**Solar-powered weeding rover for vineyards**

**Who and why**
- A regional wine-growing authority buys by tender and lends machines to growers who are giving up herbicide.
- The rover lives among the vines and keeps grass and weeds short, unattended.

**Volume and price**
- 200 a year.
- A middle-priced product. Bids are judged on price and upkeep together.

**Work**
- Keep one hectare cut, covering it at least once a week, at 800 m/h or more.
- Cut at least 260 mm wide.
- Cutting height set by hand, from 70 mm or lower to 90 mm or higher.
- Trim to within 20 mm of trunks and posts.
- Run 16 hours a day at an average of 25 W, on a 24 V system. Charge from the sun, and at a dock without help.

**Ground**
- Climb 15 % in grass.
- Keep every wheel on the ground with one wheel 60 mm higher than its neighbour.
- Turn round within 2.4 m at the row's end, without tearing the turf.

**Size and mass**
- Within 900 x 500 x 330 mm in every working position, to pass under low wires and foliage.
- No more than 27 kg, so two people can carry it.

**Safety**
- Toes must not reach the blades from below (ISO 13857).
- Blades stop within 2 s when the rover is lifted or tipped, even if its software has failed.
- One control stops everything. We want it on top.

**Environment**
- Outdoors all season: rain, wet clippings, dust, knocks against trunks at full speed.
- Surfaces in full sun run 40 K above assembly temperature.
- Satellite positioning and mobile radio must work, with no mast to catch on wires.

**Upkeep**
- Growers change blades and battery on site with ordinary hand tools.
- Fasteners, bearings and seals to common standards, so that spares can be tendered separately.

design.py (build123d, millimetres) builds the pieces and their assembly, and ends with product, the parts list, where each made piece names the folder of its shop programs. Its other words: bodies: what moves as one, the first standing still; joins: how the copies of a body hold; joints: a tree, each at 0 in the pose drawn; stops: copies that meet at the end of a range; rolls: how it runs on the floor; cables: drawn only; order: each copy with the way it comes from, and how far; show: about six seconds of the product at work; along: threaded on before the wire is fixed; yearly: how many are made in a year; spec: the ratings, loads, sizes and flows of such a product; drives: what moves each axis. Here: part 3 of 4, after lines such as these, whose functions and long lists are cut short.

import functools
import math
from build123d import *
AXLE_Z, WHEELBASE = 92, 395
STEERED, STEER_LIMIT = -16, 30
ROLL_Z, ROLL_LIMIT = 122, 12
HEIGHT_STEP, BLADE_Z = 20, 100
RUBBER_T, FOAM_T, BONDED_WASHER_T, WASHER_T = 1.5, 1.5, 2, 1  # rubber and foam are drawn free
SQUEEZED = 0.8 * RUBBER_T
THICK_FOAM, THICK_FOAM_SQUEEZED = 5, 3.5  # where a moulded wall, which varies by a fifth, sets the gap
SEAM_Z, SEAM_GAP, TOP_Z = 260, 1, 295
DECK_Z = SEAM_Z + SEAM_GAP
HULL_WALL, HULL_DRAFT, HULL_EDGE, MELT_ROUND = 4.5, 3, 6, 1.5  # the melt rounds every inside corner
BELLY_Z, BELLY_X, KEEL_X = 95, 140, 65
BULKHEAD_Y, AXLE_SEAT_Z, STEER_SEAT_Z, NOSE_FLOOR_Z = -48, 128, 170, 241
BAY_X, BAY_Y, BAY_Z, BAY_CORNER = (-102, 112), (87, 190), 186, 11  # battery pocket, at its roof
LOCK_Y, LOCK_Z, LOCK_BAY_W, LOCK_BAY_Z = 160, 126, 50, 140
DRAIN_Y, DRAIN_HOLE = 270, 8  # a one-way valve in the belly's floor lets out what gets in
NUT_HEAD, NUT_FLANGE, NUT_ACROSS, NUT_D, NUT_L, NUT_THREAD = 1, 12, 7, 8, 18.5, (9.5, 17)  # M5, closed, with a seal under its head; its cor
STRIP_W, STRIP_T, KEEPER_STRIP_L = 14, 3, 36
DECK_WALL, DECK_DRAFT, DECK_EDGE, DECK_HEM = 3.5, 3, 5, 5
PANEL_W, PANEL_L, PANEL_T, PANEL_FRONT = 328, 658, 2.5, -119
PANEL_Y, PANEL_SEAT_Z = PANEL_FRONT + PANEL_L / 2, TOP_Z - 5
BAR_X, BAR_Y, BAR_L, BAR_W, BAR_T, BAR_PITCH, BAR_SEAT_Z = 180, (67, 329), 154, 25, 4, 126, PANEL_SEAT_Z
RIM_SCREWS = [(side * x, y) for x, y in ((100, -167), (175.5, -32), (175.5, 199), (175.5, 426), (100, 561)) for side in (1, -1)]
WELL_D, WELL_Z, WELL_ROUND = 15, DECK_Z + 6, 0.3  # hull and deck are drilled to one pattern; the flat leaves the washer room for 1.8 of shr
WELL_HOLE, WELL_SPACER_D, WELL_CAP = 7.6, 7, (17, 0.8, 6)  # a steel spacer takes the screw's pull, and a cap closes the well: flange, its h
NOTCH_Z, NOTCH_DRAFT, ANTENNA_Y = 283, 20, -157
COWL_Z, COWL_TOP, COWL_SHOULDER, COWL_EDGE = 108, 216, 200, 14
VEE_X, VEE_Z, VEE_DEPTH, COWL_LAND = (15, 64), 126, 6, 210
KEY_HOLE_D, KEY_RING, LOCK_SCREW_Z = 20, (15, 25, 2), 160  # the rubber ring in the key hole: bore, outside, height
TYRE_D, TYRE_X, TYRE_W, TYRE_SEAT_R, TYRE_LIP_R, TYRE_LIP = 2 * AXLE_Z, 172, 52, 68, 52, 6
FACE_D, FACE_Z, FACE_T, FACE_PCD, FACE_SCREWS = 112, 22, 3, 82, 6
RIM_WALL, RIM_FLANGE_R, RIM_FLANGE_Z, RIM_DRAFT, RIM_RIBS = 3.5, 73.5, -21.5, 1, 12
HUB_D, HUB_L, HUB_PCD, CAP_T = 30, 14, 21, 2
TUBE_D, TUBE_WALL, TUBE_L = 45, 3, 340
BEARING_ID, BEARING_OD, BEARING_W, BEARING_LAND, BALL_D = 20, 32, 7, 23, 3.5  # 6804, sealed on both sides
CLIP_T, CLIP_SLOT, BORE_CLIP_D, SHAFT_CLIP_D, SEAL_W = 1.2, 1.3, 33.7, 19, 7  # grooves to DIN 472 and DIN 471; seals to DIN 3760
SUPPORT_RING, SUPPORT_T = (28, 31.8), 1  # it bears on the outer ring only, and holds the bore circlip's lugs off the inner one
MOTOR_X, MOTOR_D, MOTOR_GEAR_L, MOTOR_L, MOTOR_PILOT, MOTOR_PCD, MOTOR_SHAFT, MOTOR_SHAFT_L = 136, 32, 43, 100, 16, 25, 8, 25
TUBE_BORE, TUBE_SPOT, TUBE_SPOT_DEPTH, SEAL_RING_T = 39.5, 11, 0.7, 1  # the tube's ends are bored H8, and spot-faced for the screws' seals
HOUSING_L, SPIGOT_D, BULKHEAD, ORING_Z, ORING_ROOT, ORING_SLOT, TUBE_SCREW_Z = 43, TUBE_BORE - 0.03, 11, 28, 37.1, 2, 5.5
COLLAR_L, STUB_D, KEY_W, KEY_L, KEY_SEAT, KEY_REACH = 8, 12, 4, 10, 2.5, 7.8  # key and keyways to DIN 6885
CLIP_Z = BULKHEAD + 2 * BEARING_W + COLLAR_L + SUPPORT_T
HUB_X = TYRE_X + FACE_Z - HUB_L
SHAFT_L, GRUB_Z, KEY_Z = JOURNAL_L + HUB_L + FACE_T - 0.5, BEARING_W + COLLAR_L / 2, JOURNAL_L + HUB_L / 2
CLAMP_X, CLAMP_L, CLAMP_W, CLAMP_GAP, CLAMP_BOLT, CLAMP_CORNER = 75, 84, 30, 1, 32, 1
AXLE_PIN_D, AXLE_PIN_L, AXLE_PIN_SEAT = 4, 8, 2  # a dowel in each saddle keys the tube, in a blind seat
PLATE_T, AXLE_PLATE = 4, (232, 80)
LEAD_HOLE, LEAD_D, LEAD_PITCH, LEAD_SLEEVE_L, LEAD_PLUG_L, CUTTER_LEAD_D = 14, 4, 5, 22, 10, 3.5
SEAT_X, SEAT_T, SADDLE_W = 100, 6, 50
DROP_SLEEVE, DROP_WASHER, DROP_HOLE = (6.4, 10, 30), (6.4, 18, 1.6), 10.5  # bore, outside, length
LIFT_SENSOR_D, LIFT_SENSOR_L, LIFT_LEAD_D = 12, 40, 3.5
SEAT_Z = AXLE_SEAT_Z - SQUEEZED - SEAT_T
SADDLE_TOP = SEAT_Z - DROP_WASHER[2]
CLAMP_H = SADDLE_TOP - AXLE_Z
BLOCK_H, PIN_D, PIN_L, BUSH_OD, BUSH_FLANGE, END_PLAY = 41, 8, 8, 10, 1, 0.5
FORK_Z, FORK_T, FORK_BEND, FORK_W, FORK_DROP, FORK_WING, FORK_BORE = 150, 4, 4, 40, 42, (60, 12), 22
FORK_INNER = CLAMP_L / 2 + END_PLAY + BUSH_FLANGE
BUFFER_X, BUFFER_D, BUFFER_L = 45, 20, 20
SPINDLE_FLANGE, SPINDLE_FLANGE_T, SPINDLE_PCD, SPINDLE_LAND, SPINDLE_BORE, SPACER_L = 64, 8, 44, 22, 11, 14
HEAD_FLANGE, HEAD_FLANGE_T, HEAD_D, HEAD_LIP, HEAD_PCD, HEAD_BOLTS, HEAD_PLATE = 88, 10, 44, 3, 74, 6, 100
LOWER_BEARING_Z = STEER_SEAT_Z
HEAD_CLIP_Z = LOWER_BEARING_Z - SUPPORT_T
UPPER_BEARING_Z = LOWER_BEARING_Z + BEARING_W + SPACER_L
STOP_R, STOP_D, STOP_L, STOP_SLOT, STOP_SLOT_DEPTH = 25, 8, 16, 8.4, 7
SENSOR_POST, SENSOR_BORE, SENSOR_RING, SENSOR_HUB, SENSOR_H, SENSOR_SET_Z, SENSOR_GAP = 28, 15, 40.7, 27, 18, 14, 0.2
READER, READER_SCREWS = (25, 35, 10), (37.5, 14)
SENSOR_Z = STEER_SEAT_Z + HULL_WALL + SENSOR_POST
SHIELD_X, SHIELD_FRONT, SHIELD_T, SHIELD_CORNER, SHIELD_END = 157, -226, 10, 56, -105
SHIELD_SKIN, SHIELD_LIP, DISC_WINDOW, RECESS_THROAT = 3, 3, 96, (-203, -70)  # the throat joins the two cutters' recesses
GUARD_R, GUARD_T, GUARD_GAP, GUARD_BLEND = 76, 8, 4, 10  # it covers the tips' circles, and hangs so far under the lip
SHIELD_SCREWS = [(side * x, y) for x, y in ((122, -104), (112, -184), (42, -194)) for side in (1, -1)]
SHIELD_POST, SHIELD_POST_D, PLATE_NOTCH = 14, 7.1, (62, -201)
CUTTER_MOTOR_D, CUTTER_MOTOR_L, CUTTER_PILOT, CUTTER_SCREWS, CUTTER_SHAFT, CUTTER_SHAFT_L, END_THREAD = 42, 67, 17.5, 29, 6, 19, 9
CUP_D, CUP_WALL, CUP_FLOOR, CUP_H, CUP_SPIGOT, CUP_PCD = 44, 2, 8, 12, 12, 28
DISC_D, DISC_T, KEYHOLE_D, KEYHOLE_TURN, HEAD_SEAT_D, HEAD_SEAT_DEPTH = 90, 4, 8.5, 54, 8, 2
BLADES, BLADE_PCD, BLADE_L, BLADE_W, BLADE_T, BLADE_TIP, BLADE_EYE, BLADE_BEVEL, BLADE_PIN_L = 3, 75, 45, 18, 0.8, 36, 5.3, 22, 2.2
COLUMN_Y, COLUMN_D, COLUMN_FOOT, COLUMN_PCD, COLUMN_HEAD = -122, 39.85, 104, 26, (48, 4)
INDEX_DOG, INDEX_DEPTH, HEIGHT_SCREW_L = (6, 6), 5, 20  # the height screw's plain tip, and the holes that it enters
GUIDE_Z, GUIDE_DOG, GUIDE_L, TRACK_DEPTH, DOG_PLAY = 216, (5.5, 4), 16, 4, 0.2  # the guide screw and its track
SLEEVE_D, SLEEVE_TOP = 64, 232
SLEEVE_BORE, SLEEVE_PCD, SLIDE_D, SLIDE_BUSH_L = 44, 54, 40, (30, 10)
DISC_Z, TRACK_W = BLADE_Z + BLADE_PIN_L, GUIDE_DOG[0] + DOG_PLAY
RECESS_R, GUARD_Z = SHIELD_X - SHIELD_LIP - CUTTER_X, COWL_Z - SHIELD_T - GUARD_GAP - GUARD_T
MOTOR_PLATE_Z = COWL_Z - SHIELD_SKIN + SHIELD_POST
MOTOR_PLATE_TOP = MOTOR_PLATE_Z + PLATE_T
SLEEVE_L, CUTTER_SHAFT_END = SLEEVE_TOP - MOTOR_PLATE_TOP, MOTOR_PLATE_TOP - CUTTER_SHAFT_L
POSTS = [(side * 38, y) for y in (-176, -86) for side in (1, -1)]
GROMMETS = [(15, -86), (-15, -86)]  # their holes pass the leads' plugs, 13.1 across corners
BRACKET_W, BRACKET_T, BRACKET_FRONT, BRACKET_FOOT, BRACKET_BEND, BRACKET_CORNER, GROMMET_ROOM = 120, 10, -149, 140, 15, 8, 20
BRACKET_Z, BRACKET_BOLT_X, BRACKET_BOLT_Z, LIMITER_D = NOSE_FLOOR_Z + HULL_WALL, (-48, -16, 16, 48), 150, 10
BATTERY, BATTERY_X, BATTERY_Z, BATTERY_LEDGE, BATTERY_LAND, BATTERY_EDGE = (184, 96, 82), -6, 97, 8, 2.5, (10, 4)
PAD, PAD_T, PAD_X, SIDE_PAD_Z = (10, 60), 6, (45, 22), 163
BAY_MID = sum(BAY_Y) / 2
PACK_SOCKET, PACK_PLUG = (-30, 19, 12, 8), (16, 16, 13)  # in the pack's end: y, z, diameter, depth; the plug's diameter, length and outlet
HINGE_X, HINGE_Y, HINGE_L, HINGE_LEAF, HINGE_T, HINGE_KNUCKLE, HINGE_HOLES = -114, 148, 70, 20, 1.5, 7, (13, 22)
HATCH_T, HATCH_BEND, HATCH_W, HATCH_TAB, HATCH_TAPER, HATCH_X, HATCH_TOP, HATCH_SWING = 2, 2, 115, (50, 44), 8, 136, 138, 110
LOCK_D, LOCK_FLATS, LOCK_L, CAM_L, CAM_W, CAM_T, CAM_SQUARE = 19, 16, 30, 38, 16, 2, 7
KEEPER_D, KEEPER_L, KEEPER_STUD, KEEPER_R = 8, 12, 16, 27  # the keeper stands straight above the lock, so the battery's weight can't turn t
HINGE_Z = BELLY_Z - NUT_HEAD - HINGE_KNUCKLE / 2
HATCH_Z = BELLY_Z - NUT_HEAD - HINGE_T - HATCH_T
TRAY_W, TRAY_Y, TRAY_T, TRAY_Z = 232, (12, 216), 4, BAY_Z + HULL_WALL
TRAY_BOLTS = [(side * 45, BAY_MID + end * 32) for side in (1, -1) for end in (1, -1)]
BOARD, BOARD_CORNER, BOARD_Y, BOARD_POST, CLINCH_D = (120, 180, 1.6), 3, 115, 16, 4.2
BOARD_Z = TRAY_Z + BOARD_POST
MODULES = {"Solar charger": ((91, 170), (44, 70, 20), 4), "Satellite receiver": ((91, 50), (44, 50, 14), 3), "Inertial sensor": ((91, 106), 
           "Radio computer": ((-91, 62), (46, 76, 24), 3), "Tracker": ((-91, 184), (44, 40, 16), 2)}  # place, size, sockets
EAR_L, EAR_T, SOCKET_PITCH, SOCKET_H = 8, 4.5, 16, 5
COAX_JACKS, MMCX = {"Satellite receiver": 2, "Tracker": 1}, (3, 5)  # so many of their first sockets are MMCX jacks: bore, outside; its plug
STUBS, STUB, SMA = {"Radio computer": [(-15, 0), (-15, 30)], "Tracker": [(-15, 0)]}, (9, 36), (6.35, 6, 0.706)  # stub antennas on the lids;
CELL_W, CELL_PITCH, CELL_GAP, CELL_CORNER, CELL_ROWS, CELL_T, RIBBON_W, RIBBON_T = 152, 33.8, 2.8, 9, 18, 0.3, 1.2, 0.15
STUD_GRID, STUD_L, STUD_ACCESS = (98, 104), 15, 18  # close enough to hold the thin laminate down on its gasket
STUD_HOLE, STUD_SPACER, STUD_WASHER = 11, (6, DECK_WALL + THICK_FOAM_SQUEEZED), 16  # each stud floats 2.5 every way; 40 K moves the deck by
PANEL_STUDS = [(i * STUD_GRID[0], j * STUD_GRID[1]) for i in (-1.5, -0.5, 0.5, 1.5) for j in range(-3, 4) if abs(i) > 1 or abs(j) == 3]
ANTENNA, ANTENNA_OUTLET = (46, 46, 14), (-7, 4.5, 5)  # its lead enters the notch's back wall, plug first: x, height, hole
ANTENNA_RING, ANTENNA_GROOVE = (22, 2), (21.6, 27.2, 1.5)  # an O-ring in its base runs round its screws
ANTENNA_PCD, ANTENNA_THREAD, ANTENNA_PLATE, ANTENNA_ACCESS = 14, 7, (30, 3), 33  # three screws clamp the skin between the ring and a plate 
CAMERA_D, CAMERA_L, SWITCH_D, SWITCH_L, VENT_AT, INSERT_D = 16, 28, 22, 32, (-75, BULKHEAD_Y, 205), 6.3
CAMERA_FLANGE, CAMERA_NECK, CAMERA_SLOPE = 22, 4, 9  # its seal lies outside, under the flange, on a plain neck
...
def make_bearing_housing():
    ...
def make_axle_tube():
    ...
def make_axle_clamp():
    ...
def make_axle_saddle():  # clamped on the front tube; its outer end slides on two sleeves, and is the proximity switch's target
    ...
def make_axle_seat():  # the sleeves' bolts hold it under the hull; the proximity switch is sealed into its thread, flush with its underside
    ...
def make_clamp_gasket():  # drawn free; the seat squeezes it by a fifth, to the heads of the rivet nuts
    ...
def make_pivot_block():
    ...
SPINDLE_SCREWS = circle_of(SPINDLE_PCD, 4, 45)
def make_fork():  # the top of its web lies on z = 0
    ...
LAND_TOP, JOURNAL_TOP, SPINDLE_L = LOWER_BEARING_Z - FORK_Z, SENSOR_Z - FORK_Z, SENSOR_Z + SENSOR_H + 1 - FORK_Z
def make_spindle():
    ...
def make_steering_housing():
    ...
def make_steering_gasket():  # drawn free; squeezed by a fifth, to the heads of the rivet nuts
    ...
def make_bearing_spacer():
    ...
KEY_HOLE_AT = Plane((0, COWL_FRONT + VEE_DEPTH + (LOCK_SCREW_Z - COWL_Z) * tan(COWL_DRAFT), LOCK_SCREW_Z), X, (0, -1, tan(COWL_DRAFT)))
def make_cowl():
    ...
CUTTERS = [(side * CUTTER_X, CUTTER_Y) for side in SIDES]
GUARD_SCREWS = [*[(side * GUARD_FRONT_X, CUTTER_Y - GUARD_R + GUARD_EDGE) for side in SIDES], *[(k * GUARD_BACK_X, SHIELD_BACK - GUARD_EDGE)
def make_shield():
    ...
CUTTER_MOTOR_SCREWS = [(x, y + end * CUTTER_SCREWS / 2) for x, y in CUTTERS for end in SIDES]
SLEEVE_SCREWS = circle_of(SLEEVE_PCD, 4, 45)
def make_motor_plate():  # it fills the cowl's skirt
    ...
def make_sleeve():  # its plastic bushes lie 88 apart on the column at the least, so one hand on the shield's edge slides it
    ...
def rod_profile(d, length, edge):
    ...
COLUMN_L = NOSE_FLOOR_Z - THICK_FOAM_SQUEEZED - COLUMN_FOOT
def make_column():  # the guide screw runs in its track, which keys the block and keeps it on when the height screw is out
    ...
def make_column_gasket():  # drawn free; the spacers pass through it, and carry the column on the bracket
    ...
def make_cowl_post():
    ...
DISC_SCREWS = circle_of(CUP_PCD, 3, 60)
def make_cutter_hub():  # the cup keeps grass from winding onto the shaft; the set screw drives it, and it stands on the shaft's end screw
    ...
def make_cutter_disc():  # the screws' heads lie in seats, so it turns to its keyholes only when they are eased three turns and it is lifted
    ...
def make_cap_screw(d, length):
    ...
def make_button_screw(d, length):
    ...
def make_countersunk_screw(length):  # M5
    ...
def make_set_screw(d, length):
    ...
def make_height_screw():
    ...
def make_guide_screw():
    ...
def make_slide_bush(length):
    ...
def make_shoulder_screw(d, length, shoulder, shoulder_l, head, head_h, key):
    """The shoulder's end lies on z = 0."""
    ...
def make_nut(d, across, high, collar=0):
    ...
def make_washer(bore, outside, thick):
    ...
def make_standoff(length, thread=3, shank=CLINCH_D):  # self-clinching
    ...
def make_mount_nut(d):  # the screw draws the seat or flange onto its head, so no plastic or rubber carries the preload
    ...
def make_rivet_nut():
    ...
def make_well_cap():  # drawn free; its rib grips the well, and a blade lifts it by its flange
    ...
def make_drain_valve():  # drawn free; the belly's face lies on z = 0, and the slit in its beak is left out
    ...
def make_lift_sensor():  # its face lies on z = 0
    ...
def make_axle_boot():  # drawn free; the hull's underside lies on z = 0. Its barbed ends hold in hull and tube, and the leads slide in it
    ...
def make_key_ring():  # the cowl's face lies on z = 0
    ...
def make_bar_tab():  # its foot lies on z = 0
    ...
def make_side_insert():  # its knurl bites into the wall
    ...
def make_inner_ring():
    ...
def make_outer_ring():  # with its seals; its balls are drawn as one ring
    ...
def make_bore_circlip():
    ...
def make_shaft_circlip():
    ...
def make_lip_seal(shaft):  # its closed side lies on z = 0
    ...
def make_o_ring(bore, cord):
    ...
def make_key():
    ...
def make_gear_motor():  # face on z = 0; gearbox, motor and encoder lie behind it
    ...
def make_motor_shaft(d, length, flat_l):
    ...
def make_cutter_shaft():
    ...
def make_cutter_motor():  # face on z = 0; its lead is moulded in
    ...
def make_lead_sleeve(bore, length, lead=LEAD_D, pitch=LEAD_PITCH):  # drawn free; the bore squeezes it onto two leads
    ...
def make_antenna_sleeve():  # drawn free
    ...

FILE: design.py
def make_grommet():  # drawn free; it is slit, and goes round the lead once the plug is through
    r, bore = LEAD_HOLE / 2 + 0.3, CUTTER_LEAD_D / 2
    return turned([(bore, -1.5), (r - 0.5, -1.5), (r + 0.5, 0), (r, 0), (r, HULL_WALL), (r + 1.5, HULL_WALL), (r + 1.5, HULL_WALL + 1.5), (bore, HULL_WALL + 1.5)])


def make_roll_bush():
    return turned([(PIN_D / 2 + 0.02, BUSH_FLANGE), (7.5, BUSH_FLANGE), (7.5, 0), (BUSH_OD / 2 + 0.03, 0), (BUSH_OD / 2 + 0.03, -FORK_T), (BUSH_OD / 2 - 0.3, -FORK_T - 0.5), (PIN_D / 2 + 0.02, -FORK_T - 0.5)])


def make_buffer():
    return turned([(3, 0), (BUFFER_D / 2, 0), (BUFFER_D / 2, -BUFFER_L), (0, -BUFFER_L), (0, -8), (3, -8)])


def make_dowel(d, length):
    return lathe_part(rod_profile(d, length, 0.075 * d))


def make_sensor_ring():
    with BuildPart() as wheel:
        add(turned([(SENSOR_BORE / 2, 0), (SENSOR_RING / 2, 0), (SENSOR_RING / 2, READER[2]), (SENSOR_HUB / 2, READER[2]), (SENSOR_HUB / 2, SENSOR_H), (SENSOR_BORE / 2, SENSOR_H)]))
        add(drills([hole(way * SENSOR_HUB / 2 + Z * SENSOR_SET_Z, -way, 4, 7) for way in (X, Y)]), mode=Mode.SUBTRACT)
    return wheel.part


def make_sensor_reader():
    face = SENSOR_RING / 2 + SENSOR_GAP
    return flat(oblong((-READER[1] / 2, READER[1] / 2), (-face - READER[0], -face), 1.5), READER[2], [(x, y, CLEAR[3]) for x, y in SENSOR_POSTS])


def make_hinge_leaf(fixed):  # the pin lies along y; the fixed leaf has the outer knuckles and the pin
    way, r, third = -1 if fixed else 1, HINGE_KNUCKLE / 2, HINGE_L / 6
    spans = [(-HINGE_L / 2, -third - 0.1), (third + 0.1, HINGE_L / 2)] if fixed else [(-third, third)]
    with BuildPart() as leaf:
        with Locations((way * (r + 0.3 + HINGE_LEAF) / 2, 0, r)):
            Box(HINGE_LEAF - r - 0.3, HINGE_L, HINGE_T, align=DOWN)
        for lo, hi in spans:
            with BuildSketch(Plane.XZ.offset(-hi)):
                Circle(r - 0.01)
                with Locations((way * r, r - HINGE_T / 2)):
                    Rectangle(2 * r, HINGE_T)
            extrude(amount=hi - lo)
        Cylinder(r - HINGE_T - 0.05 * fixed, HINGE_L, rotation=(90, 0, 0), mode=Mode.ADD if fixed else Mode.SUBTRACT)
        if fixed:
            with Locations(*[(-HINGE_HOLES[0], end * HINGE_HOLES[1], r) for end in SIDES]):
                Hole(CLEAR[5] / 2)
    return leaf.part


def make_lock_barrel():  # the hatch's face lies on z = 0
    with BuildPart() as barrel:
        Cylinder(LOCK_D / 2, LOCK_L, align=DOWN)
        Box(LOCK_D, LOCK_FLATS, 2 * LOCK_L, mode=Mode.INTERSECT)
        Cylinder(11.5, 2.5, align=UP)
        chamfer(barrel.edges().group_by(Axis.Z)[-1], 1)
        Hole(6.55)
    return barrel.part


def make_lock_plug():
    with BuildPart() as plug:
        with Locations((0, 0, 2.5)):
            Cylinder(6.5, LOCK_L + 2.7, align=DOWN)
            Box(2.3, 7.8, 33, mode=Mode.SUBTRACT)  # keyway
        with Locations((0, 0, -LOCK_L - 0.2 - CAM_T)):
            Box(CAM_SQUARE, CAM_SQUARE, CAM_T, align=UP)
            Cylinder(2, 9, align=UP, mode=Mode.SUBTRACT)
    return plug.part


def make_lock_cam():  # a hook along y; its rounded tip draws the hatch up
    with BuildSketch() as hook:
        add(outline([(CAM_W / 2, -CAM_W / 2, 7), (CAM_W - 2, CAM_L, 8), (-CAM_W / 2, CAM_L, 2), (-CAM_W / 2, -CAM_W / 2, 7)]))
        add(arc_slot(KEEPER_R - 0.5, 89, 30, KEEPER_D + 1), mode=Mode.SUBTRACT)
        fillet(hook.vertices().sort_by_distance((-CAM_W / 2, KEEPER_R + KEEPER_D / 2, 0))[0], 2.5)
        Rectangle(CAM_SQUARE, CAM_SQUARE, mode=Mode.SUBTRACT)
    return flat(hook.sketch, CAM_T)


def make_keeper():
    with BuildPart() as post:
        add(turned([(0, -KEEPER_STUD), (2.5, -KEEPER_STUD), (2.5, 0), (KEEPER_D / 2, 0), (KEEPER_D / 2, KEEPER_L - 0.5), (KEEPER_D / 2 - 0.5, KEEPER_L), (0, KEEPER_L)]))
        add(hexagon(4, KEEPER_L - 3, KEEPER_L), mode=Mode.SUBTRACT)
    return post.part


def make_battery():  # underside on z = 0
    (length, width, high), (y, z, d, depth) = BATTERY, PACK_SOCKET
    with BuildPart() as pack:
        with BuildSketch():
            RectangleRounded(length, width, BATTERY_EDGE[0])
        extrude(amount=high)
        fillet(pack.edges().filter_by(Plane.XY), BATTERY_EDGE[1])
        add(pocket((0, length / 2 + BATTERY_LEDGE), (-width / 12, width / 3), (10, 16), 2))  # a ledge for the fingers
        with Locations(*[(side * PAD_X[1] - BATTERY_X, 0, high - 1) for side in SIDES]):
            Box(*PAD, BATTERY_LAND + 1, align=UP)  # lands for the pads keep its lid off the tray's screws
        with BuildSketch(Plane((length / 2, y, z), Y, X)):
            add(keyed_round(d))
        extrude(amount=-depth, mode=Mode.SUBTRACT)
    return pack.part


def keyed_round(d):
    """The section of the battery's plug, with its polarising key."""
    with BuildSketch() as section:
        Circle(d / 2)
        Rectangle(3, d / 2 + 1, align=(Align.CENTER, Align.MIN))
    return section.sketch


def make_battery_plug():  # the pack's end lies on z = 0; its rubber nose is drawn free, and the cores leave along y
    (d, length, outlet), (_, _, nose, depth) = PACK_PLUG, PACK_SOCKET
    with BuildPart() as body:
        add(turned([(0, 0), (d / 2, 0), (d / 2, length, 2), (0, length)]))
        add(pocket((-4, 4), (0, outlet), (1.5, length - 1.5), 1))
        with BuildSketch():
            add(keyed_round(nose + 0.4))
        extrude(amount=0.5 - depth)
    return body.part


def make_stub_antenna():  # its nut stands on z = 0
    (d, length), (thread, depth, _) = STUB, SMA
    return turned([(thread / 2, 0), (d / 2, 0), (d / 2, 10), (d / 2 - 1, length, 2), (0, length), (0, depth + 0.5), (thread / 2, depth + 0.5)])


def make_switch_body():
    return turned([(8.1, 2.5), (11, 2.5), (12.5, 1), (12.5, 0), (SWITCH_D / 2, 0), (SWITCH_D / 2, -18), (9, -18), (9, -SWITCH_L), (0, -SWITCH_L), (0, -8), (8.1, -8)])


def make_switch_button():
    return turned([(0, 4), (8, 4, 1), (8, -5), (0, -5)])


def make_vent():
    return turned([(2, 4), (0, 4), (0, 7), (8.5, 7, 2), (8.5, 0), (6, 0), (6, -11), (2, -11)])


def make_camera():  # the underside of its flange lies on z = 0
    flange = CAMERA_FLANGE / 2
    return turned([(0, 4), (3.5, 3.5, 4), (5.5, 1.5), (6.5, 1.5), (6.5, 3), (flange - 2, 3), (flange, 1.5), (flange, 0), (CAMERA_D / 2, 0), (CAMERA_D / 2, -CAMERA_L), (0, -CAMERA_L)])


def make_antenna():
    (length, width, high) = ANTENNA
    with BuildPart() as puck:
        with BuildSketch():
            RectangleRounded(length, width, 11)
        extrude(amount=high, taper=6)
        fillet(puck.edges().group_by(Axis.Z)[-1], 4)
        add(ring(*ANTENNA_GROOVE[:2], 0, ANTENNA_GROOVE[2]), mode=Mode.SUBTRACT)
        with Locations(*ANTENNA_SCREWS):
            Cylinder(1.5, ANTENNA_THREAD, align=UP, mode=Mode.SUBTRACT)
    return puck.part


def make_panel_laminate():
    with BuildPart() as panel:
        add(flat(panel_outline(0, 1), PANEL_T - CELL_T))
        with Locations(*PANEL_STUDS):
            Cylinder(2, STUD_L, align=DOWN)
    return panel.part


STRING_L = CELL_ROWS * CELL_PITCH - CELL_GAP
RIBBONS = [side * (CELL_W / 2 + 2) + k * CELL_W / 3 for side in SIDES for k in (-1, 0, 1)]


def bus(end):
    """The ribbons along the cells and the one across them at that end."""
    with BuildSketch() as comb:
        with Locations(*[(x, 2.5 * end) for x in RIBBONS]):
            Rectangle(RIBBON_W, STRING_L + 5)
        with Locations((0, end * (STRING_L / 2 + 5))):
            Rectangle(2 * max(RIBBONS) + 10, 2)
    return comb.sketch


def make_cell_string():  # 36 cut cells in series, six from each wafer
    with BuildSketch() as wafer:
        Rectangle(CELL_W, 6 * CELL_PITCH - CELL_GAP)
        chamfer(wafer.vertices(), CELL_CORNER)
        with GridLocations(0, CELL_PITCH, 1, 5):
            Rectangle(CELL_W, CELL_GAP, mode=Mode.SUBTRACT)
    with BuildPart() as cells:
        with BuildSketch():
            with GridLocations(CELL_W + 4, 6 * CELL_PITCH, 2, CELL_ROWS // 6):
                add(wafer.sketch)
            add(bus(-1))
        extrude(amount=CELL_T)
    return cells.part


def make_cell_ribbons():
    return flat(bus(1), RIBBON_T)


def module_sockets(name):
    count = MODULES[name][2]
    return [(k - (count - 1) / 2) * SOCKET_PITCH for k in range(count)]


def make_module(name):  # a cased module with two ears and keyed sockets on its lid
    (width, length, high), coax = MODULES[name][1], COAX_JACKS.get(name, 0)
    with BuildPart() as case:
        with BuildSketch():
            RectangleRounded(width, length, 3)
        extrude(amount=high)
        chamfer(case.edges().group_by(Axis.Z)[-1], 1)
        add(flat(oblong((-6, 6), (-length / 2 - EAR_L, length / 2 + EAR_L), 3), EAR_T, [(0, end * (length + EAR_L) / 2, CLEAR[3]) for end in SIDES]))
        for y in module_sockets(name)[:coax]:
            with Locations((0, y, high)):
                add(ring(*MMCX, 0, SOCKET_H))
        with Locations(*[(0, y, high) for y in module_sockets(name)[coax:]]):
            Box(13, 8, SOCKET_H, align=UP)
            Box(11, 6, SOCKET_H, align=UP, mode=Mode.SUBTRACT)
            with Locations((0, 3.5, 2)):
                Box(2, 1, SOCKET_H, align=UP, mode=Mode.SUBTRACT)
        for x, y in STUBS.get(name, []):
            with Locations((x, y, high)):
                Cylinder(SMA[0] / 2, SMA[1], align=UP)
    return case.part


# ================================================================ where each copy stands
def facing(at, way, x_dir=None):
    return Location(Plane(origin=at, x_dir=x_dir, z_dir=way))


def on(frames, points=((0, 0),), z=0, way=Z):
    """Places at those points of each frame, at one height."""
    return [frame * facing((x, y, z), way, X) for frame in frames for x, y in points]


def behind(seats):
    """Places on the inside of the hull's wall, facing in."""
    return on([Location(seat) for seat in seats], z=-HULL_WALL, way=-Z)


def saddled(clamp, way):
    return clamp * facing((-CLAMP_W / 2, 0, 0), X, way * Y)


BODY = [Location()]
KEEL = [Pos(0, WHEELBASE, 0)]
STEERING = [KEEL[0] * Rot(0, 0, STEERED)]
AXLES = [frame * Pos(0, 0, AXLE_Z) for frame in BODY + STEERING]
WHEELS = [axle * Rot(0, 0, turn) * facing((0, 0, 0), X, -Z) for axle in AXLES for turn in (0, 180)]
CLAMPS = [*[AXLES[0] * Rot(0, 0, turn) * Pos(CLAMP_X, 0, 0) for turn in (0, 180)], AXLES[1]]
WHEEL_NAMES = ["front left", "front right", "rear left", "rear right"]
POLE = [Pos(0, COLUMN_Y, 0)]
DISCS = [Pos(x, y, 0) * Rot(0, 0, 90) for x, y in CUTTERS]
CUTTER_NAMES = ["cutter left", "cutter right"]
BLADE_SEATS = [frame * Rot(0, 0, 360 * k / BLADES) * Pos(BLADE_PCD / 2, 0, 0) for frame in DISCS for k in range(BLADES)]
LOCK = [facing((HATCH_X, LOCK_Y, LOCK_Z), X, -Y)]
VENT_SEAT = Plane(VENT_AT, z_dir=-Y)
BRACKET_SEATS = [facing(at, -Y) for at in BRACKET_BOLTS]
TUBE_SEATS = [wheel * facing((side * (TUBE_D / 2 - TUBE_SPOT_DEPTH), 0, MOTOR_X + TUBE_SCREW_Z), side * X) for wheel in WHEELS for side in SIDES]
SHAFT_X, FACE_X, TRAY_TOP = MOTOR_X + BULKHEAD, TYRE_X + FACE_Z, TRAY_Z + TRAY_T
AXLE_PLATE_Z, HEAD_PLATE_Z, BAR_Z, PANEL_Z = AXLE_SEAT_Z + HULL_WALL, STEER_SEAT_Z + HULL_WALL, BAR_SEAT_Z + NUT_HEAD, PANEL_SEAT_Z - DECK_WALL + STUD_SPACER[1]
WHEEL_BEARINGS = [at for wheel in WHEELS for z in (0, BEARING_W + COLLAR_L) for at in on([wheel], z=SHAFT_X + z)]
DROP_FOOT, UNDER_RIM = SADDLE_TOP - DROP_SLEEVE[2], SEAM_Z - HULL_WALL - STRIP_T
CAMERAS = on([Location(seat) for seat in CAMERA_SEATS], z=SQUEEZED)
NOSE_SEAT = [Pos(0, ANTENNA_Y, 0)]
HEAD_BEARINGS = on(KEEL, z=LOWER_BEARING_Z) + on(KEEL, z=UPPER_BEARING_Z)

PLACES = {
    "Hull": BODY, "Deck": BODY, "Cowl": BODY,
    "Deck gasket": on(BODY, z=SEAM_Z),
    "Deck spacer": on(BODY, RIM_SCREWS, DECK_Z), "Deck washer": on(BODY, RIM_SCREWS, WELL_Z), "Deck screw": on(BODY, RIM_SCREWS, WELL_Z + WASHER_T), "Well cap": on(BODY, RIM_SCREWS, TOP_Z),
    "Hull rivet nut": [*[facing((x, y, SEAM_Z), Z, X if (x, y) in END_SCREWS else Y) for x, y in RIM_SCREWS], *[facing((x, y, BELLY_Z), -Z, Y) for x, y in HINGE_SCREWS], Location(KEEPER_SEAT)],
    "Side strip": [facing((x, 0, UNDER_RIM), Z, Y) for x, _ in SIDE_SCREWS[:2]], "End strip": on(BODY, [(0, y) for _, y in END_SCREWS[::2]], UNDER_RIM),
    "Hinge strip": [facing((HINGE_SCREWS[0][0], HINGE_Y, BELLY_Z + HULL_WALL), Z, Y)], "Keeper strip": behind([KEEPER_SEAT]),
    "Deck rivet nut": [facing((x, y, BAR_SEAT_Z), Z, Y) for x, y in BAR_SCREWS], "Bar strip": [facing((x, y, BAR_SEAT_Z - DECK_WALL - STRIP_T), Z, Y) for x, y in BARS],
    "Side insert": [Location(seat) for seat in FIXING_SEATS],
    "Panel gasket": on(BODY, [(0, PANEL_Y)], PANEL_SEAT_Z), "Panel stop": on(BODY, STUD_PLACES, PANEL_SEAT_Z - DECK_WALL), "Panel sleeve": [Pos(*PANEL_LEAD, PANEL_SEAT_Z) * Rot(0, 0, 90)],
    "Solar panel": on(BODY, [(0, PANEL_Y)], PANEL_Z),
    "Solar cells": on(BODY, [(0, PANEL_Y)], PANEL_Z + PANEL_T - CELL_T),
    "Solar ribbons": on(BODY, [(0, PANEL_Y)], PANEL_Z + PANEL_T),
    "Panel washer": on(BODY, STUD_PLACES, PANEL_SEAT_Z - DECK_WALL, -Z), "Panel nut": on(BODY, STUD_PLACES, PANEL_SEAT_Z - DECK_WALL - WASHER_T, -Z),
    "Bar gasket": on(BODY, BARS, BAR_SEAT_Z), "Charging bar": on(BODY, BARS, BAR_Z), "Bar tab": on(BODY, BARS, BAR_Z),
    "Bar screw": on(BODY, BAR_SCREWS, BAR_Z + BAR_T),
    "Antenna": on(NOSE_SEAT, z=NOTCH_Z), "Antenna O-ring": on(NOSE_SEAT, z=NOTCH_Z + ANTENNA_GROOVE[2] / 2), "Antenna plate": on(NOSE_SEAT, z=NOTCH_Z - DECK_WALL - ANTENNA_PLATE[1]),
    "Antenna screw": on(NOSE_SEAT, ANTENNA_SCREWS, NOTCH_Z - DECK_WALL - ANTENNA_PLATE[1], -Z), "Antenna sleeve": [Location(OUTLET_SEAT)],
    "Camera": CAMERAS, "Camera washer": [Location(seat) for seat in CAMERA_SEATS], "Camera nut": behind(CAMERA_SEATS),
    "Main switch": [Location(SWITCH_SEAT)], "Switch button": [Location(SWITCH_SEAT)], "Switch nut": on([Location(SWITCH_SEAT)], z=-DECK_WALL, way=-Z),
    "Vent": [Location(VENT_SEAT)], "Vent nut": behind([VENT_SEAT]),
    "Grommet": on(BODY, GROMMETS, NOSE_FLOOR_Z), "Drain valve": on(BODY, [(0, DRAIN_Y)], BELLY_Z, -Z),
    # battery bay
    "Battery": on(BODY, [(BATTERY_X, BAY_MID)], BATTERY_Z),
    "Battery pad": [*on(BODY, [(BATTERY_X + side * PAD_X[0], BAY_MID) for side in SIDES], HATCH_Z + HATCH_T), *on(BODY, [(side * PAD_X[1], BAY_MID) for side in SIDES], BATTERY_Z + BATTERY[2] + BATTERY_LAND),
                    *[facing((BATTERY_X + side * PAD_X[0], BAY_MID + end * BATTERY[1] / 2, SIDE_PAD_Z), end * Y, Z) for side in SIDES for end in SIDES]],
    "Battery plug": [facing(PACK_PLUG_AT, X, Y)], "Battery sleeve": behind([PACK_LEAD_SEAT]),
    "Hatch": on(BODY, z=HATCH_Z),
    "Fixed leaf": on(BODY, [(HINGE_X, HINGE_Y)], HINGE_Z), "Moving leaf": on(BODY, [(HINGE_X, HINGE_Y)], HINGE_Z),
    "Hinge screw": on(BODY, HINGE_SCREWS, HATCH_Z + HATCH_T, -Z),
    "Lock barrel": LOCK, "Lock plug": LOCK, "Lock nut": on(LOCK, z=-HATCH_T, way=-Z),
    "Lock cam": on(LOCK, z=-LOCK_L - 0.2, way=-Z), "Cam washer": on(LOCK, z=-LOCK_L - 0.2 - CAM_T, way=-Z), "Cam screw": on(LOCK, z=-LOCK_L - 1 - CAM_T, way=-Z),
    "Lock keeper": on([Location(KEEPER_SEAT)], z=NUT_HEAD),
    # electronics
    "Tray": on(BODY, z=TRAY_Z),
    "Tray washer": on(BODY, TRAY_BOLTS, BAY_Z, -Z), "Tray screw": on(BODY, TRAY_BOLTS, BAY_Z - BONDED_WASHER_T, -Z), "Tray nut": on(BODY, TRAY_BOLTS, TRAY_TOP),
    "Board standoff": on(BODY, BOARD_POSTS, TRAY_Z),
    "Main board": on(BODY, [(0, BOARD_Y)], BOARD_Z), "Board screw": on(BODY, BOARD_POSTS, BOARD_Z + BOARD[2]),
    **{name: on(BODY, [MODULES[name][0]], TRAY_TOP) for name in MODULES},
    "Stub antenna": [at for name, points in STUBS.items() for at in on([Pos(MODULES[name][0])], points, TRAY_TOP + MODULES[name][1][2])],
    "Module screw": on(BODY, [ear for name in MODULES for ear in module_ears(name)], TRAY_TOP + EAR_T),
    # axles
    "Axle tube": AXLES,
    "Axle saddle": [saddled(clamp, 1) for clamp in CLAMPS[:2]], "Axle clamp": [saddled(clamp, -1) for clamp in CLAMPS],
    "Block screw": on(CLAMPS, [(0, end * CLAMP_BOLT) for end in SIDES], -CLAMP_H, -Z),
    "Axle pin": on(CLAMPS[:2], z=TUBE_D / 2 - AXLE_PIN_SEAT + 0.2),
    "Axle seat": on(BODY, SEATS, SEAT_Z), "Clamp gasket": on(BODY, SEATS, SEAT_Z + SEAT_T),
    "Axle plate": on(BODY, z=AXLE_PLATE_Z), "Axle nut": on(BODY, SEAT_BOLTS, AXLE_SEAT_Z, -Z),
    "Drop washer": on(BODY, SEAT_BOLTS, SEAT_Z, -Z) + on(BODY, SEAT_BOLTS, DROP_FOOT, -Z), "Drop sleeve": on(BODY, SEAT_BOLTS, SADDLE_TOP, -Z),
    "Axle bolt": on(BODY, SEAT_BOLTS, DROP_FOOT - DROP_WASHER[2], -Z),
    "Lift sensor": on(BODY, SEATS, SEAT_Z, -Z), "Lift sensor nut": on(BODY, SEATS, AXLE_PLATE_Z + PLATE_T),
    "Axle boot": on(BODY, z=AXLE_SEAT_Z), "Lead sleeve": on(AXLES[1:], z=BLOCK_H),
    # wheel drives
    "Gear motor": on(WHEELS, z=MOTOR_X), "Gear motor shaft": on(WHEELS, z=MOTOR_X),
    "Bearing housing": on(WHEELS, z=MOTOR_X),
    "Gear motor screw": on(WHEELS, MOTOR_SCREWS, MOTOR_X + MOTOR_SCREW_Z),
    "Housing O-ring": on(WHEELS, z=MOTOR_X + ORING_Z + ORING_SLOT / 2),
    "Tube washer": TUBE_SEATS, "Tube screw": on(TUBE_SEATS, z=SEAL_RING_T),
    "Wheel shaft": on(WHEELS, z=SHAFT_X),
    "Shaft set screw": [wheel * facing((3 * MOTOR_SHAFT / 8 + 8, 0, SHAFT_X + GRUB_Z), X) for wheel in WHEELS],
    "Inner ring": WHEEL_BEARINGS + HEAD_BEARINGS, "Outer ring": WHEEL_BEARINGS + HEAD_BEARINGS,
    "Support ring": on(WHEELS, z=MOTOR_X + CLIP_Z - SUPPORT_T) + on(KEEL, z=LOWER_BEARING_Z, way=-Z),
    "Bore circlip": on(WHEELS, z=MOTOR_X + CLIP_Z) + on(KEEL, z=HEAD_CLIP_Z, way=-Z),
    "Wheel seal": on(WHEELS, z=MOTOR_X + CLIP_Z + CLIP_SLOT),
    "Hub key": [wheel * facing((STUB_D / 2 - KEY_SEAT, 0, SHAFT_X + KEY_Z), X, Z) for wheel in WHEELS],
    "Hub": on(WHEELS, z=HUB_X),
    "Tyre": on(WHEELS[::2], z=TYRE_X), "Right tyre": on(WHEELS[1::2], z=TYRE_X), "Rim": on(WHEELS, z=TYRE_X),
    "Face disc": on(WHEELS, z=FACE_X), "Hub cap": on(WHEELS, z=FACE_X + FACE_T),
    "Face screw": on(WHEELS, circle_of(FACE_PCD, FACE_SCREWS), FACE_X + FACE_T), "Face nut": on(WHEELS, circle_of(FACE_PCD, FACE_SCREWS), FACE_X - RIM_WALL, -Z),
    "Hub screw": on(WHEELS, HUB_SCREWS, FACE_X + FACE_T + CAP_T), "Centre screw": on(WHEELS, z=FACE_X + FACE_T + CAP_T),
    # rear joint
    "Steering housing": on(KEEL, z=STEER_SEAT_Z), "Steering gasket": on(KEEL, z=STEER_SEAT_Z - SQUEEZED), "Steering plate": on(KEEL, z=HEAD_PLATE_Z),
    "Steering nut": on(KEEL, HEAD_SCREWS, STEER_SEAT_Z, -Z), "Steering screw": on(KEEL, HEAD_SCREWS, STEER_SEAT_Z - HEAD_FLANGE_T, -Z),
    "Steering seal": on(KEEL, z=HEAD_CLIP_Z - CLIP_SLOT, way=-Z),
    "Bearing spacer": on(KEEL, z=LOWER_BEARING_Z + BEARING_W),
    "Shaft circlip": on(STEERING, z=UPPER_BEARING_Z + BEARING_W),
    "Spindle": on(STEERING, z=FORK_Z), "Stop pin": on(STEERING, [(0, STOP_R)], FORK_Z), "Spindle plug": on(STEERING, z=FORK_Z + SPINDLE_L),
    "Fork": on(STEERING, z=FORK_Z), "Fork screw": on(STEERING, SPINDLE_SCREWS, FORK_Z - FORK_T, -Z),
    "Buffer": on(STEERING, [(side * BUFFER_X, 0) for side in SIDES], FORK_Z - FORK_T), "Buffer screw": on(STEERING, [(side * BUFFER_X, 0) for side in SIDES], FORK_Z),
    "Pivot bush": [STEERING[0] * facing((0, end * FORK_INNER, ROLL_Z), -end * Y) for end in SIDES],
    "Pivot screw": [STEERING[0] * facing((0, end * CLAMP_L / 2, ROLL_Z), end * Y) for end in SIDES],
    "Pivot block": [saddled(CLAMPS[2], 1)],
    "Sensor standoff": on(KEEL, SENSOR_POSTS, HEAD_PLATE_Z),
    "Sensor reader": on(KEEL, z=SENSOR_Z), "Reader screw": on(KEEL, SENSOR_POSTS, SENSOR_Z + READER[2]),
    "Sensor ring": on(STEERING, z=SENSOR_Z),
    "Ring set screw": [STEERING[0] * facing(way * SENSOR_HUB / 2 + Z * (SENSOR_Z + SENSOR_SET_Z), way) for way in (X, Y)],

    # cutting block
    "Column": on(POLE, z=COLUMN_FOOT), "Column gasket": on(POLE, z=COLUMN_FOOT + COLUMN_L),
    "Column spacer": on(POLE, COLUMN_SCREWS, COLUMN_FOOT + COLUMN_L), "Column screw": on(POLE, COLUMN_SCREWS, BRACKET_Z + BRACKET_T),
    "Nose bracket": on(BODY, z=BRACKET_Z),
    "Bracket washer": BRACKET_SEATS, "Bracket screw": on(BRACKET_SEATS, z=BONDED_WASHER_T), "Bracket nut": on(BRACKET_SEATS, z=-HULL_WALL - BRACKET_T, way=-Z),
    "Motor plate": on(BODY, z=MOTOR_PLATE_Z),
    "Shield": on(BODY, z=COWL_Z - SHIELD_T), "Shield standoff": on(BODY, SHIELD_SCREWS, COWL_Z - SHIELD_SKIN), "Shield screw": on(BODY, SHIELD_SCREWS, MOTOR_PLATE_TOP),
    "Sleeve": on(POLE, z=MOTOR_PLATE_TOP), "Sleeve screw": on(POLE, SLEEVE_SCREWS, MOTOR_PLATE_Z, -Z),
    "Lower bush": on(POLE, z=MOTOR_PLATE_TOP), "Upper bush": on(POLE, z=SLEEVE_TOP, way=-Z),
    "Height screw": [facing((0, COLUMN_Y - SLIDE_D / 2 + INDEX_DEPTH - HEIGHT_SCREW_L, LOCK_SCREW_Z), -Y)],
    "Guide screw": [facing((0, COLUMN_Y - SLIDE_D / 2 + TRACK_DEPTH - DOG_PLAY - GUIDE_L, GUIDE_Z), -Y)],
    "Cowl post": on(BODY, POSTS, MOTOR_PLATE_TOP), "Post screw": on(BODY, POSTS, MOTOR_PLATE_Z, -Z), "Cowl screw": on(BODY, POSTS, COWL_LAND), "Key ring": [Location(KEY_HOLE_AT)],
    "Cutter motor": on(BODY, CUTTERS, MOTOR_PLATE_TOP, -Z), "Cutter motor shaft": on(DISCS, z=MOTOR_PLATE_TOP, way=-Z),
    "Cutter motor screw": on(BODY, CUTTER_MOTOR_SCREWS, MOTOR_PLATE_Z, -Z),
    "Cutter hub": on(DISCS, z=DISC_Z + DISC_T), "End washer": on(DISCS, z=CUTTER_SHAFT_END, way=-Z), "End screw": on(DISCS, z=CUTTER_SHAFT_END - 0.8, way=-Z),
    "Hub set screw": [frame * facing((3 * CUTTER_SHAFT / 8 + 16, 0, DISC_Z + DISC_T + CUP_FLOOR / 2), X) for frame in DISCS],
    "Cutter disc": on(DISCS, z=DISC_Z), "Disc screw": on(DISCS, DISC_SCREWS, DISC_Z + HEAD_SEAT_DEPTH, -Z),
    "Blade": on(BLADE_SEATS, z=BLADE_Z), "Blade washer": on(BLADE_SEATS, z=DISC_Z, way=-Z), "Blade screw": on(BLADE_SEATS, z=DISC_Z, way=-Z),
    "Blade guard": on(BODY, z=GUARD_Z), "Guard spacer": on(BODY, GUARD_SCREWS, GUARD_Z + GUARD_T), "Guard screw": on(BODY, GUARD_SCREWS, GUARD_Z, -Z),
}


if __name__ == "__main__":
    assembly = Compound(children=[
        *[at * piece for piece in [make_hull()] for at in PLACES["Hull"]],  # Hull
        *[at * piece for piece in [make_deck()] for at in PLACES["Deck"]],  # Deck
        *[at * piece for piece in [make_deck_gasket()] for at in PLACES["Deck gasket"]],  # Deck gasket
        *[at * piece for piece in [make_washer(5.3, WELL_SPACER_D, WELL_Z - DECK_Z)] for at in PLACES["Deck spacer"]],  # Deck spacer
        *[at * piece for piece in [make_washer(5.3, 10, WASHER_T)] for at in PLACES["Deck washer"]],  # Deck washer
        *[at * piece for piece in [make_cap_screw(5, 25)] for at in PLACES["Deck screw"]],  # Deck screw
        *[at * piece for piece in [make_well_cap()] for at in PLACES["Well cap"]],  # Well cap
        *[at * piece for piece in [make_rivet_nut()] for at in PLACES["Hull rivet nut"]],  # Hull rivet nut
        *[at * piece for piece in [make_rivet_nut()] for at in PLACES["Deck rivet nut"]],  # Deck rivet nut
        *[at * piece for piece in [make_side_strip()] for at in PLACES["Side strip"]],  # Side strip
        *[at * piece for piece in [make_end_strip()] for at in PLACES["End strip"]],  # End strip
        *[at * piece for piece in [make_hinge_strip()] for at in PLACES["Hinge strip"]],  # Hinge strip
        *[at * piece for piece in [make_keeper_strip()] for at in PLACES["Keeper strip"]],  # Keeper strip
        *[at * piece for piece in [make_bar_strip()] for at in PLACES["Bar strip"]],  # Bar strip
        *[at * piece for piece in [make_side_insert()] for at in PLACES["Side insert"]],  # Side insert
        *[at * piece for piece in [make_panel_gasket()] for at in PLACES["Panel gasket"]],  # Panel gasket
        *[at * piece for piece in [make_washer(4.3, *STUD_SPACER)] for at in PLACES["Panel stop"]],  # Panel stop
        *[at * piece for piece in [make_lead_sleeve(LEAD_HOLE, 6, THIN_LEAD_D, JST_PITCH)] for at in PLACES["Panel sleeve"]],  # Panel sleeve
        *[at * piece for piece in [make_panel_laminate()] for at in PLACES["Solar panel"]],  # Solar panel
        *[at * piece for piece in [make_cell_string()] for at in PLACES["Solar cells"]],  # Solar cells
        *[at * piece for piece in [make_cell_ribbons()] for at in PLACES["Solar ribbons"]],  # Solar ribbons
        *[at * piece for piece in [make_washer(4.3, STUD_WASHER, WASHER_T)] for at in PLACES["Panel washer"]],  # Panel washer
        *[at * piece for piece in [make_nut(4, 7, 3.2, 1.8)] for at in PLACES["Panel nut"]],  # Panel nut
        *[at * piece for piece in [make_charging_bar()] for at in PLACES["Charging bar"]],  # Charging bar
        *[at * piece for piece in [make_bar_gasket()] for at in PLACES["Bar gasket"]],  # Bar gasket
        *[at * piece for piece in [make_bar_tab()] for at in PLACES["Bar tab"]],  # Bar tab
        *[at * piece for piece in [make_countersunk_screw(20)] for at in PLACES["Bar screw"]],  # Bar screw
        *[at * piece for piece in [make_antenna()] for at in PLACES["Antenna"]],  # Antenna
        *[at * piece for piece in [make_o_ring(*ANTENNA_RING)] for at in PLACES["Antenna O-ring"]],  # Antenna O-ring
        *[at * piece for piece in [make_antenna_plate()] for at in PLACES["Antenna plate"]],  # Antenna plate
        *[at * piece for piece in [make_cap_screw(3, 12)] for at in PLACES["Antenna screw"]],  # Antenna screw
        *[at * piece for piece in [make_antenna_sleeve()] for at in PLACES["Antenna sleeve"]],  # Antenna sleeve
        *[at * piece for piece in [make_camera()] for at in PLACES["Camera"]],  # Camera
        *[at * piece for piece in [make_washer(CAMERA_D, CAMERA_FLANGE, RUBBER_T)] for at in PLACES["Camera washer"]],  # Camera washer
        *[at * piece for piece in [make_nut(CAMERA_D, 19, 2.5)] for at in PLACES["Camera nut"]],  # Camera nut
        *[at * piece for piece in [make_switch_body()] for at in PLACES["Main switch"]],  # Main switch
        *[at * piece for piece in [make_switch_button()] for at in PLACES["Switch button"]],  # Switch button
        *[at * piece for piece in [make_nut(SWITCH_D, 25, 3)] for at in PLACES["Switch nut"]],  # Switch nut
        *[at * piece for piece in [make_vent()] for at in PLACES["Vent"]],  # Vent
        *[at * piece for piece in [make_nut(12, 15, 2.8)] for at in PLACES["Vent nut"]],  # Vent nut
        *[at * piece for piece in [make_grommet()] for at in PLACES["Grommet"]],  # Grommet
        *[at * piece for piece in [make_drain_valve()] for at in PLACES["Drain valve"]],  # Drain valve
        *[at * piece for piece in [make_battery()] for at in PLACES["Battery"]],  # Battery
        *[at * piece for piece in [make_battery_pad()] for at in PLACES["Battery pad"]],  # Battery pad
        *[at * piece for piece in [make_battery_plug()] for at in PLACES["Battery plug"]],  # Battery plug
        *[at * piece for piece in [make_lead_sleeve(LEAD_HOLE, LEAD_PLUG_L)] for at in PLACES["Battery sleeve"]],  # Battery sleeve
        *[at * piece for piece in [make_hatch()] for at in PLACES["Hatch"]],  # Hatch
        *[at * piece for piece in [make_hinge_leaf(True)] for at in PLACES["Fixed leaf"]],  # Fixed leaf
        *[at * piece for piece in [make_hinge_leaf(False)] for at in PLACES["Moving leaf"]],  # Moving leaf
        *[at * piece for piece in [make_button_screw(5, 18)] for at in PLACES["Hinge screw"]],  # Hinge screw
        *[at * piece for piece in [make_lock_barrel()] for at in PLACES["Lock barrel"]],  # Lock barrel
        *[at * piece for piece in [make_lock_plug()] for at in PLACES["Lock plug"]],  # Lock plug
        *[at * piece for piece in [make_nut(LOCK_D, 22, 3)] for at in PLACES["Lock nut"]],  # Lock nut
        *[at * piece for piece in [make_lock_cam()] for at in PLACES["Lock cam"]],  # Lock cam
        *[at * piece for piece in [make_washer(4.3, 9, 0.8)] for at in PLACES["Cam washer"]],  # Cam washer
        *[at * piece for piece in [make_button_screw(4, 8)] for at in PLACES["Cam screw"]],  # Cam screw
        *[at * piece for piece in [make_keeper()] for at in PLACES["Lock keeper"]],  # Lock keeper
        *[at * piece for piece in [make_tray()] for at in PLACES["Tray"]],  # Tray
        *[at * piece for piece in [make_washer(5.3, 14, BONDED_WASHER_T)] for at in PLACES["Tray washer"]],  # Tray washer
        *[at * piece for piece in [make_button_screw(5, 18)] for at in PLACES["Tray screw"]],  # Tray screw
        *[at * piece for piece in [make_nut(5, 8, 4.7, 1.5)] for at in PLACES["Tray nut"]],  # Tray nut
        *[at * piece for piece in [make_standoff(BOARD_POST)] for at in PLACES["Board standoff"]],  # Board standoff
        *[at * piece for piece in [make_main_board()] for at in PLACES["Main board"]],  # Main board
        *[at * piece for piece in [make_button_screw(3, 8)] for at in PLACES["Board screw"]],  # Board screw
        *[at * piece for piece in [make_module("Solar charger")] for at in PLACES["Solar charger"]],  # Solar charger
        *[at * piece for piece in [make_module("Satellite receiver")] for at in PLACES["Satellite receiver"]],  # Satellite receiver
        *[at * piece for piece in [make_module("Inertial sensor")] for at in PLACES["Inertial sensor"]],  # Inertial sensor
        *[at * piece for piece in [make_module("Radio computer")] for at in PLACES["Radio computer"]],  # Radio computer
        *[at * piece for piece in [make_module("Tracker")] for at in PLACES["Tracker"]],  # Tracker
        *[at * piece for piece in [make_stub_antenna()] for at in PLACES["Stub antenna"]],  # Stub antenna
        *[at * piece for piece in [make_button_screw(3, 8)] for at in PLACES["Module screw"]],  # Module screw
        *[at * piece for piece in [make_axle_tube()] for at in PLACES["Axle tube"]],  # Axle tube
        *[at * piece for piece in [make_axle_clamp()] for at in PLACES["Axle clamp"]],  # Axle clamp
        *[at * piece for piece in [make_axle_saddle()] for at in PLACES["Axle saddle"]],  # Axle saddle
        *[at * piece for piece in [make_axle_seat()] for at in PLACES["Axle seat"]],  # Axle seat
        *[at * piece for piece in [make_clamp_gasket()] for at in PLACES["Clamp gasket"]],  # Clamp gasket
        *[at * piece for piece in [make_axle_plate()] for at in PLACES["Axle plate"]],  # Axle plate
        *[at * piece for piece in [make_washer(*DROP_SLEEVE)] for at in PLACES["Drop sleeve"]],  # Drop sleeve
        *[at * piece for piece in [make_washer(*DROP_WASHER)] for at in PLACES["Drop washer"]],  # Drop washer
        *[at * piece for piece in [make_cap_screw(6, 60)] for at in PLACES["Axle bolt"]],  # Axle bolt
        *[at * piece for piece in [make_mount_nut(6)] for at in PLACES["Axle nut"]],  # Axle nut
        *[at * piece for piece in [make_dowel(AXLE_PIN_D, AXLE_PIN_L)] for at in PLACES["Axle pin"]],  # Axle pin
        *[at * piece for piece in [make_lift_sensor()] for at in PLACES["Lift sensor"]],  # Lift sensor
        *[at * piece for piece in [make_nut(LIFT_SENSOR_D, 17, 4)] for at in PLACES["Lift sensor nut"]],  # Lift sensor nut
        *[at * piece for piece in [make_axle_boot()] for at in PLACES["Axle boot"]],  # Axle boot
        *[at * piece for piece in [make_lead_sleeve(LEAD_HOLE, LEAD_SLEEVE_L)] for at in PLACES["Lead sleeve"]],  # Lead sleeve
        *[at * piece for piece in [make_gear_motor()] for at in PLACES["Gear motor"]],  # Gear motor
        *[at * piece for piece in [make_motor_shaft(MOTOR_SHAFT, MOTOR_SHAFT_L, 15)] for at in PLACES["Gear motor shaft"]],  # Gear motor shaft
        *[at * piece for piece in [make_bearing_housing()] for at in PLACES["Bearing housing"]],  # Bearing housing
        *[at * piece for piece in [make_cap_screw(3, 10)] for at in PLACES["Gear motor screw"]],  # Gear motor screw
        *[at * piece for piece in [make_o_ring(37, 1.5)] for at in PLACES["Housing O-ring"]],  # Housing O-ring
        *[at * piece for piece in [make_washer(5.7, 10, SEAL_RING_T)] for at in PLACES["Tube washer"]],  # Tube washer
        *[at * piece for piece in [make_button_screw(5, 12)] for at in PLACES["Tube screw"]],  # Tube screw
        *[at * piece for piece in [make_wheel_shaft()] for at in PLACES["Wheel shaft"]],  # Wheel shaft
        *[at * piece for piece in [make_set_screw(6, 8)] for at in PLACES["Shaft set screw"]],  # Shaft set screw
        *[at * piece for piece in [make_inner_ring()] for at in PLACES["Inner ring"]],  # Inner ring
        *[at * piece for piece in [make_outer_ring()] for at in PLACES["Outer ring"]],  # Outer ring
        *[at * piece for piece in [make_washer(*SUPPORT_RING, SUPPORT_T)] for at in PLACES["Support ring"]],  # Support ring
        *[at * piece for piece in [make_bore_circlip()] for at in PLACES["Bore circlip"]],  # Bore circlip
        *[at * piece for piece in [make_lip_seal(BEARING_ID)] for at in PLACES["Wheel seal"]],  # Wheel seal
        *[at * piece for piece in [make_key()] for at in PLACES["Hub key"]],  # Hub key
        *[at * piece for piece in [make_hub()] for at in PLACES["Hub"]],  # Hub
        *[at * piece for piece in [make_tyre()] for at in PLACES["Tyre"]],  # Tyre
        *[at * piece for piece in [make_right_tyre()] for at in PLACES["Right tyre"]],  # Right tyre
        *[at * piece for piece in [make_rim()] for at in PLACES["Rim"]],  # Rim
        *[at * piece for piece in [make_face_disc()] for at in PLACES["Face disc"]],  # Face disc
        *[at * piece for piece in [make_hub_cap()] for at in PLACES["Hub cap"]],  # Hub cap
        *[at * piece for piece in [make_button_screw(5, 16)] for at in PLACES["Face screw"]],  # Face screw
        *[at * piece for piece in [make_nut(5, 8, 4.7, 1.5)] for at in PLACES["Face nut"]],  # Face nut
        *[at * piece for piece in [make_button_screw(4, 16)] for at in PLACES["Hub screw"]],  # Hub screw
        *[at * piece for piece in [make_button_screw(5, 12)] for at in PLACES["Centre screw"]],  # Centre screw
        *[at * piece for piece in [make_steering_housing()] for at in PLACES["Steering housing"]],  # Steering housing
        *[at * piece for piece in [make_steering_gasket()] for at in PLACES["Steering gasket"]],  # Steering gasket
        *[at * piece for piece in [make_steering_plate()] for at in PLACES["Steering plate"]],  # Steering plate
        *[at * piece for piece in [make_mount_nut(5)] for at in PLACES["Steering nut"]],  # Steering nut
        *[at * piece for piece in [make_cap_screw(5, 25)] for at in PLACES["Steering screw"]],  # Steering screw
        *[at * piece for piece in [make_lip_seal(SPINDLE_LAND)] for at in PLACES["Steering seal"]],  # Steering seal
        *[at * piece for piece in [make_bearing_spacer()] for at in PLACES["Bearing spacer"]],  # Bearing spacer
        *[at * piece for piece in [make_shaft_circlip()] for at in PLACES["Shaft circlip"]],  # Shaft circlip
        *[at * piece for piece in [make_spindle()] for at in PLACES["Spindle"]],  # Spindle
        *[at * piece for piece in [make_dowel(STOP_D, STOP_L)] for at in PLACES["Stop pin"]],  # Stop pin
        *[at * piece for piece in [make_lead_sleeve(SPINDLE_BORE, LEAD_PLUG_L)] for at in PLACES["Spindle plug"]],  # Spindle plug
        *[at * piece for piece in [make_fork()] for at in PLACES["Fork"]],  # Fork
        *[at * piece for piece in [make_cap_screw(5, 12)] for at in PLACES["Fork screw"]],  # Fork screw
        *[at * piece for piece in [make_buffer()] for at in PLACES["Buffer"]],  # Buffer
        *[at * piece for piece in [make_button_screw(6, 10)] for at in PLACES["Buffer screw"]],  # Buffer screw
        *[at * piece for piece in [make_roll_bush()] for at in PLACES["Pivot bush"]],  # Pivot bush
        *[at * piece for piece in [make_shoulder_screw(6, 11, PIN_D, PIN_L, 13, 5.5, 4)] for at in PLACES["Pivot screw"]],  # Pivot screw
        *[at * piece for piece in [make_pivot_block()] for at in PLACES["Pivot block"]],  # Pivot block
        *[at * piece for piece in [make_cap_screw(6, 40)] for at in PLACES["Block screw"]],  # Block screw
        *[at * piece for piece in [make_standoff(SENSOR_POST)] for at in PLACES["Sensor standoff"]],  # Sensor standoff
        *[at * piece for piece in [make_sensor_reader()] for at in PLACES["Sensor reader"]],  # Sensor reader
        *[at * piece for piece in [make_cap_screw(3, 16)] for at in PLACES["Reader screw"]],  # Reader screw
        *[at * piece for piece in [make_sensor_ring()] for at in PLACES["Sensor ring"]],  # Sensor ring
        *[at * piece for piece in [make_set_screw(4, 6)] for at in PLACES["Ring set screw"]],  # Ring set screw
        *[at * piece for piece in [make_column()] for at in PLACES["Column"]],  # Column
        *[at * piece for piece in [make_column_gasket()] for at in PLACES["Column gasket"]],  # Column gasket
        *[at * piece for piece in [make_washer(6.4, LIMITER_D, HULL_WALL + THICK_FOAM_SQUEEZED)] for at in PLACES["Column spacer"]],  # Column spacer
        *[at * piece for piece in [make_button_screw(6, 30)] for at in PLACES["Column screw"]],  # Column screw
        *[at * piece for piece in [make_nose_bracket()] for at in PLACES["Nose bracket"]],  # Nose bracket
        *[at * piece for piece in [make_washer(5.3, 14, BONDED_WASHER_T)] for at in PLACES["Bracket washer"]],  # Bracket washer
        *[at * piece for piece in [make_button_screw(5, 25)] for at in PLACES["Bracket screw"]],  # Bracket screw
        *[at * piece for piece in [make_nut(5, 8, 4.7, 1.5)] for at in PLACES["Bracket nut"]],  # Bracket nut
        *[at * piece for piece in [make_motor_plate()] for at in PLACES["Motor plate"]],  # Motor plate
        *[at * piece for piece in [make_shield()] for at in PLACES["Shield"]],  # Shield
        *[at * piece for piece in [make_standoff(SHIELD_POST, 5, SHIELD_POST_D)] for at in PLACES["Shield standoff"]],  # Shield standoff
        *[at * piece for piece in [make_button_screw(5, 12)] for at in PLACES["Shield screw"]],  # Shield screw
        *[at * piece for piece in [make_sleeve()] for at in PLACES["Sleeve"]],  # Sleeve
        *[at * piece for piece in [make_button_screw(5, 16)] for at in PLACES["Sleeve screw"]],  # Sleeve screw
        *[at * piece for piece in [make_slide_bush(SLIDE_BUSH_L[0])] for at in PLACES["Lower bush"]],  # Lower bush
        *[at * piece for piece in [make_slide_bush(SLIDE_BUSH_L[1])] for at in PLACES["Upper bush"]],  # Upper bush
        *[at * piece for piece in [make_height_screw()] for at in PLACES["Height screw"]],  # Height screw
        *[at * piece for piece in [make_guide_screw()] for at in PLACES["Guide screw"]],  # Guide screw
        *[at * piece for piece in [make_cowl_post()] for at in PLACES["Cowl post"]],  # Cowl post
        *[at * piece for piece in [make_button_screw(5, 12)] for at in PLACES["Post screw"]],  # Post screw
        *[at * piece for piece in [make_cowl()] for at in PLACES["Cowl"]],  # Cowl
        *[at * piece for piece in [make_button_screw(5, 12)] for at in PLACES["Cowl screw"]],  # Cowl screw
        *[at * piece for piece in [make_key_ring()] for at in PLACES["Key ring"]],  # Key ring
        *[at * piece for piece in [make_cutter_motor()] for at in PLACES["Cutter motor"]],  # Cutter motor
        *[at * piece for piece in [make_cutter_shaft()] for at in PLACES["Cutter motor shaft"]],  # Cutter motor shaft
        *[at * piece for piece in [make_button_screw(4, 8)] for at in PLACES["Cutter motor screw"]],  # Cutter motor screw
        *[at * piece for piece in [make_cutter_hub()] for at in PLACES["Cutter hub"]],  # Cutter hub
        *[at * piece for piece in [make_set_screw(4, 16)] for at in PLACES["Hub set screw"]],  # Hub set screw
        *[at * piece for piece in [make_washer(3.2, 9, 0.8)] for at in PLACES["End washer"]],  # End washer
        *[at * piece for piece in [make_button_screw(3, 8)] for at in PLACES["End screw"]],  # End screw
        *[at * piece for piece in [make_cutter_disc()] for at in PLACES["Cutter disc"]],  # Cutter disc
        *[at * piece for piece in [make_button_screw(4, 10)] for at in PLACES["Disc screw"]],  # Disc screw
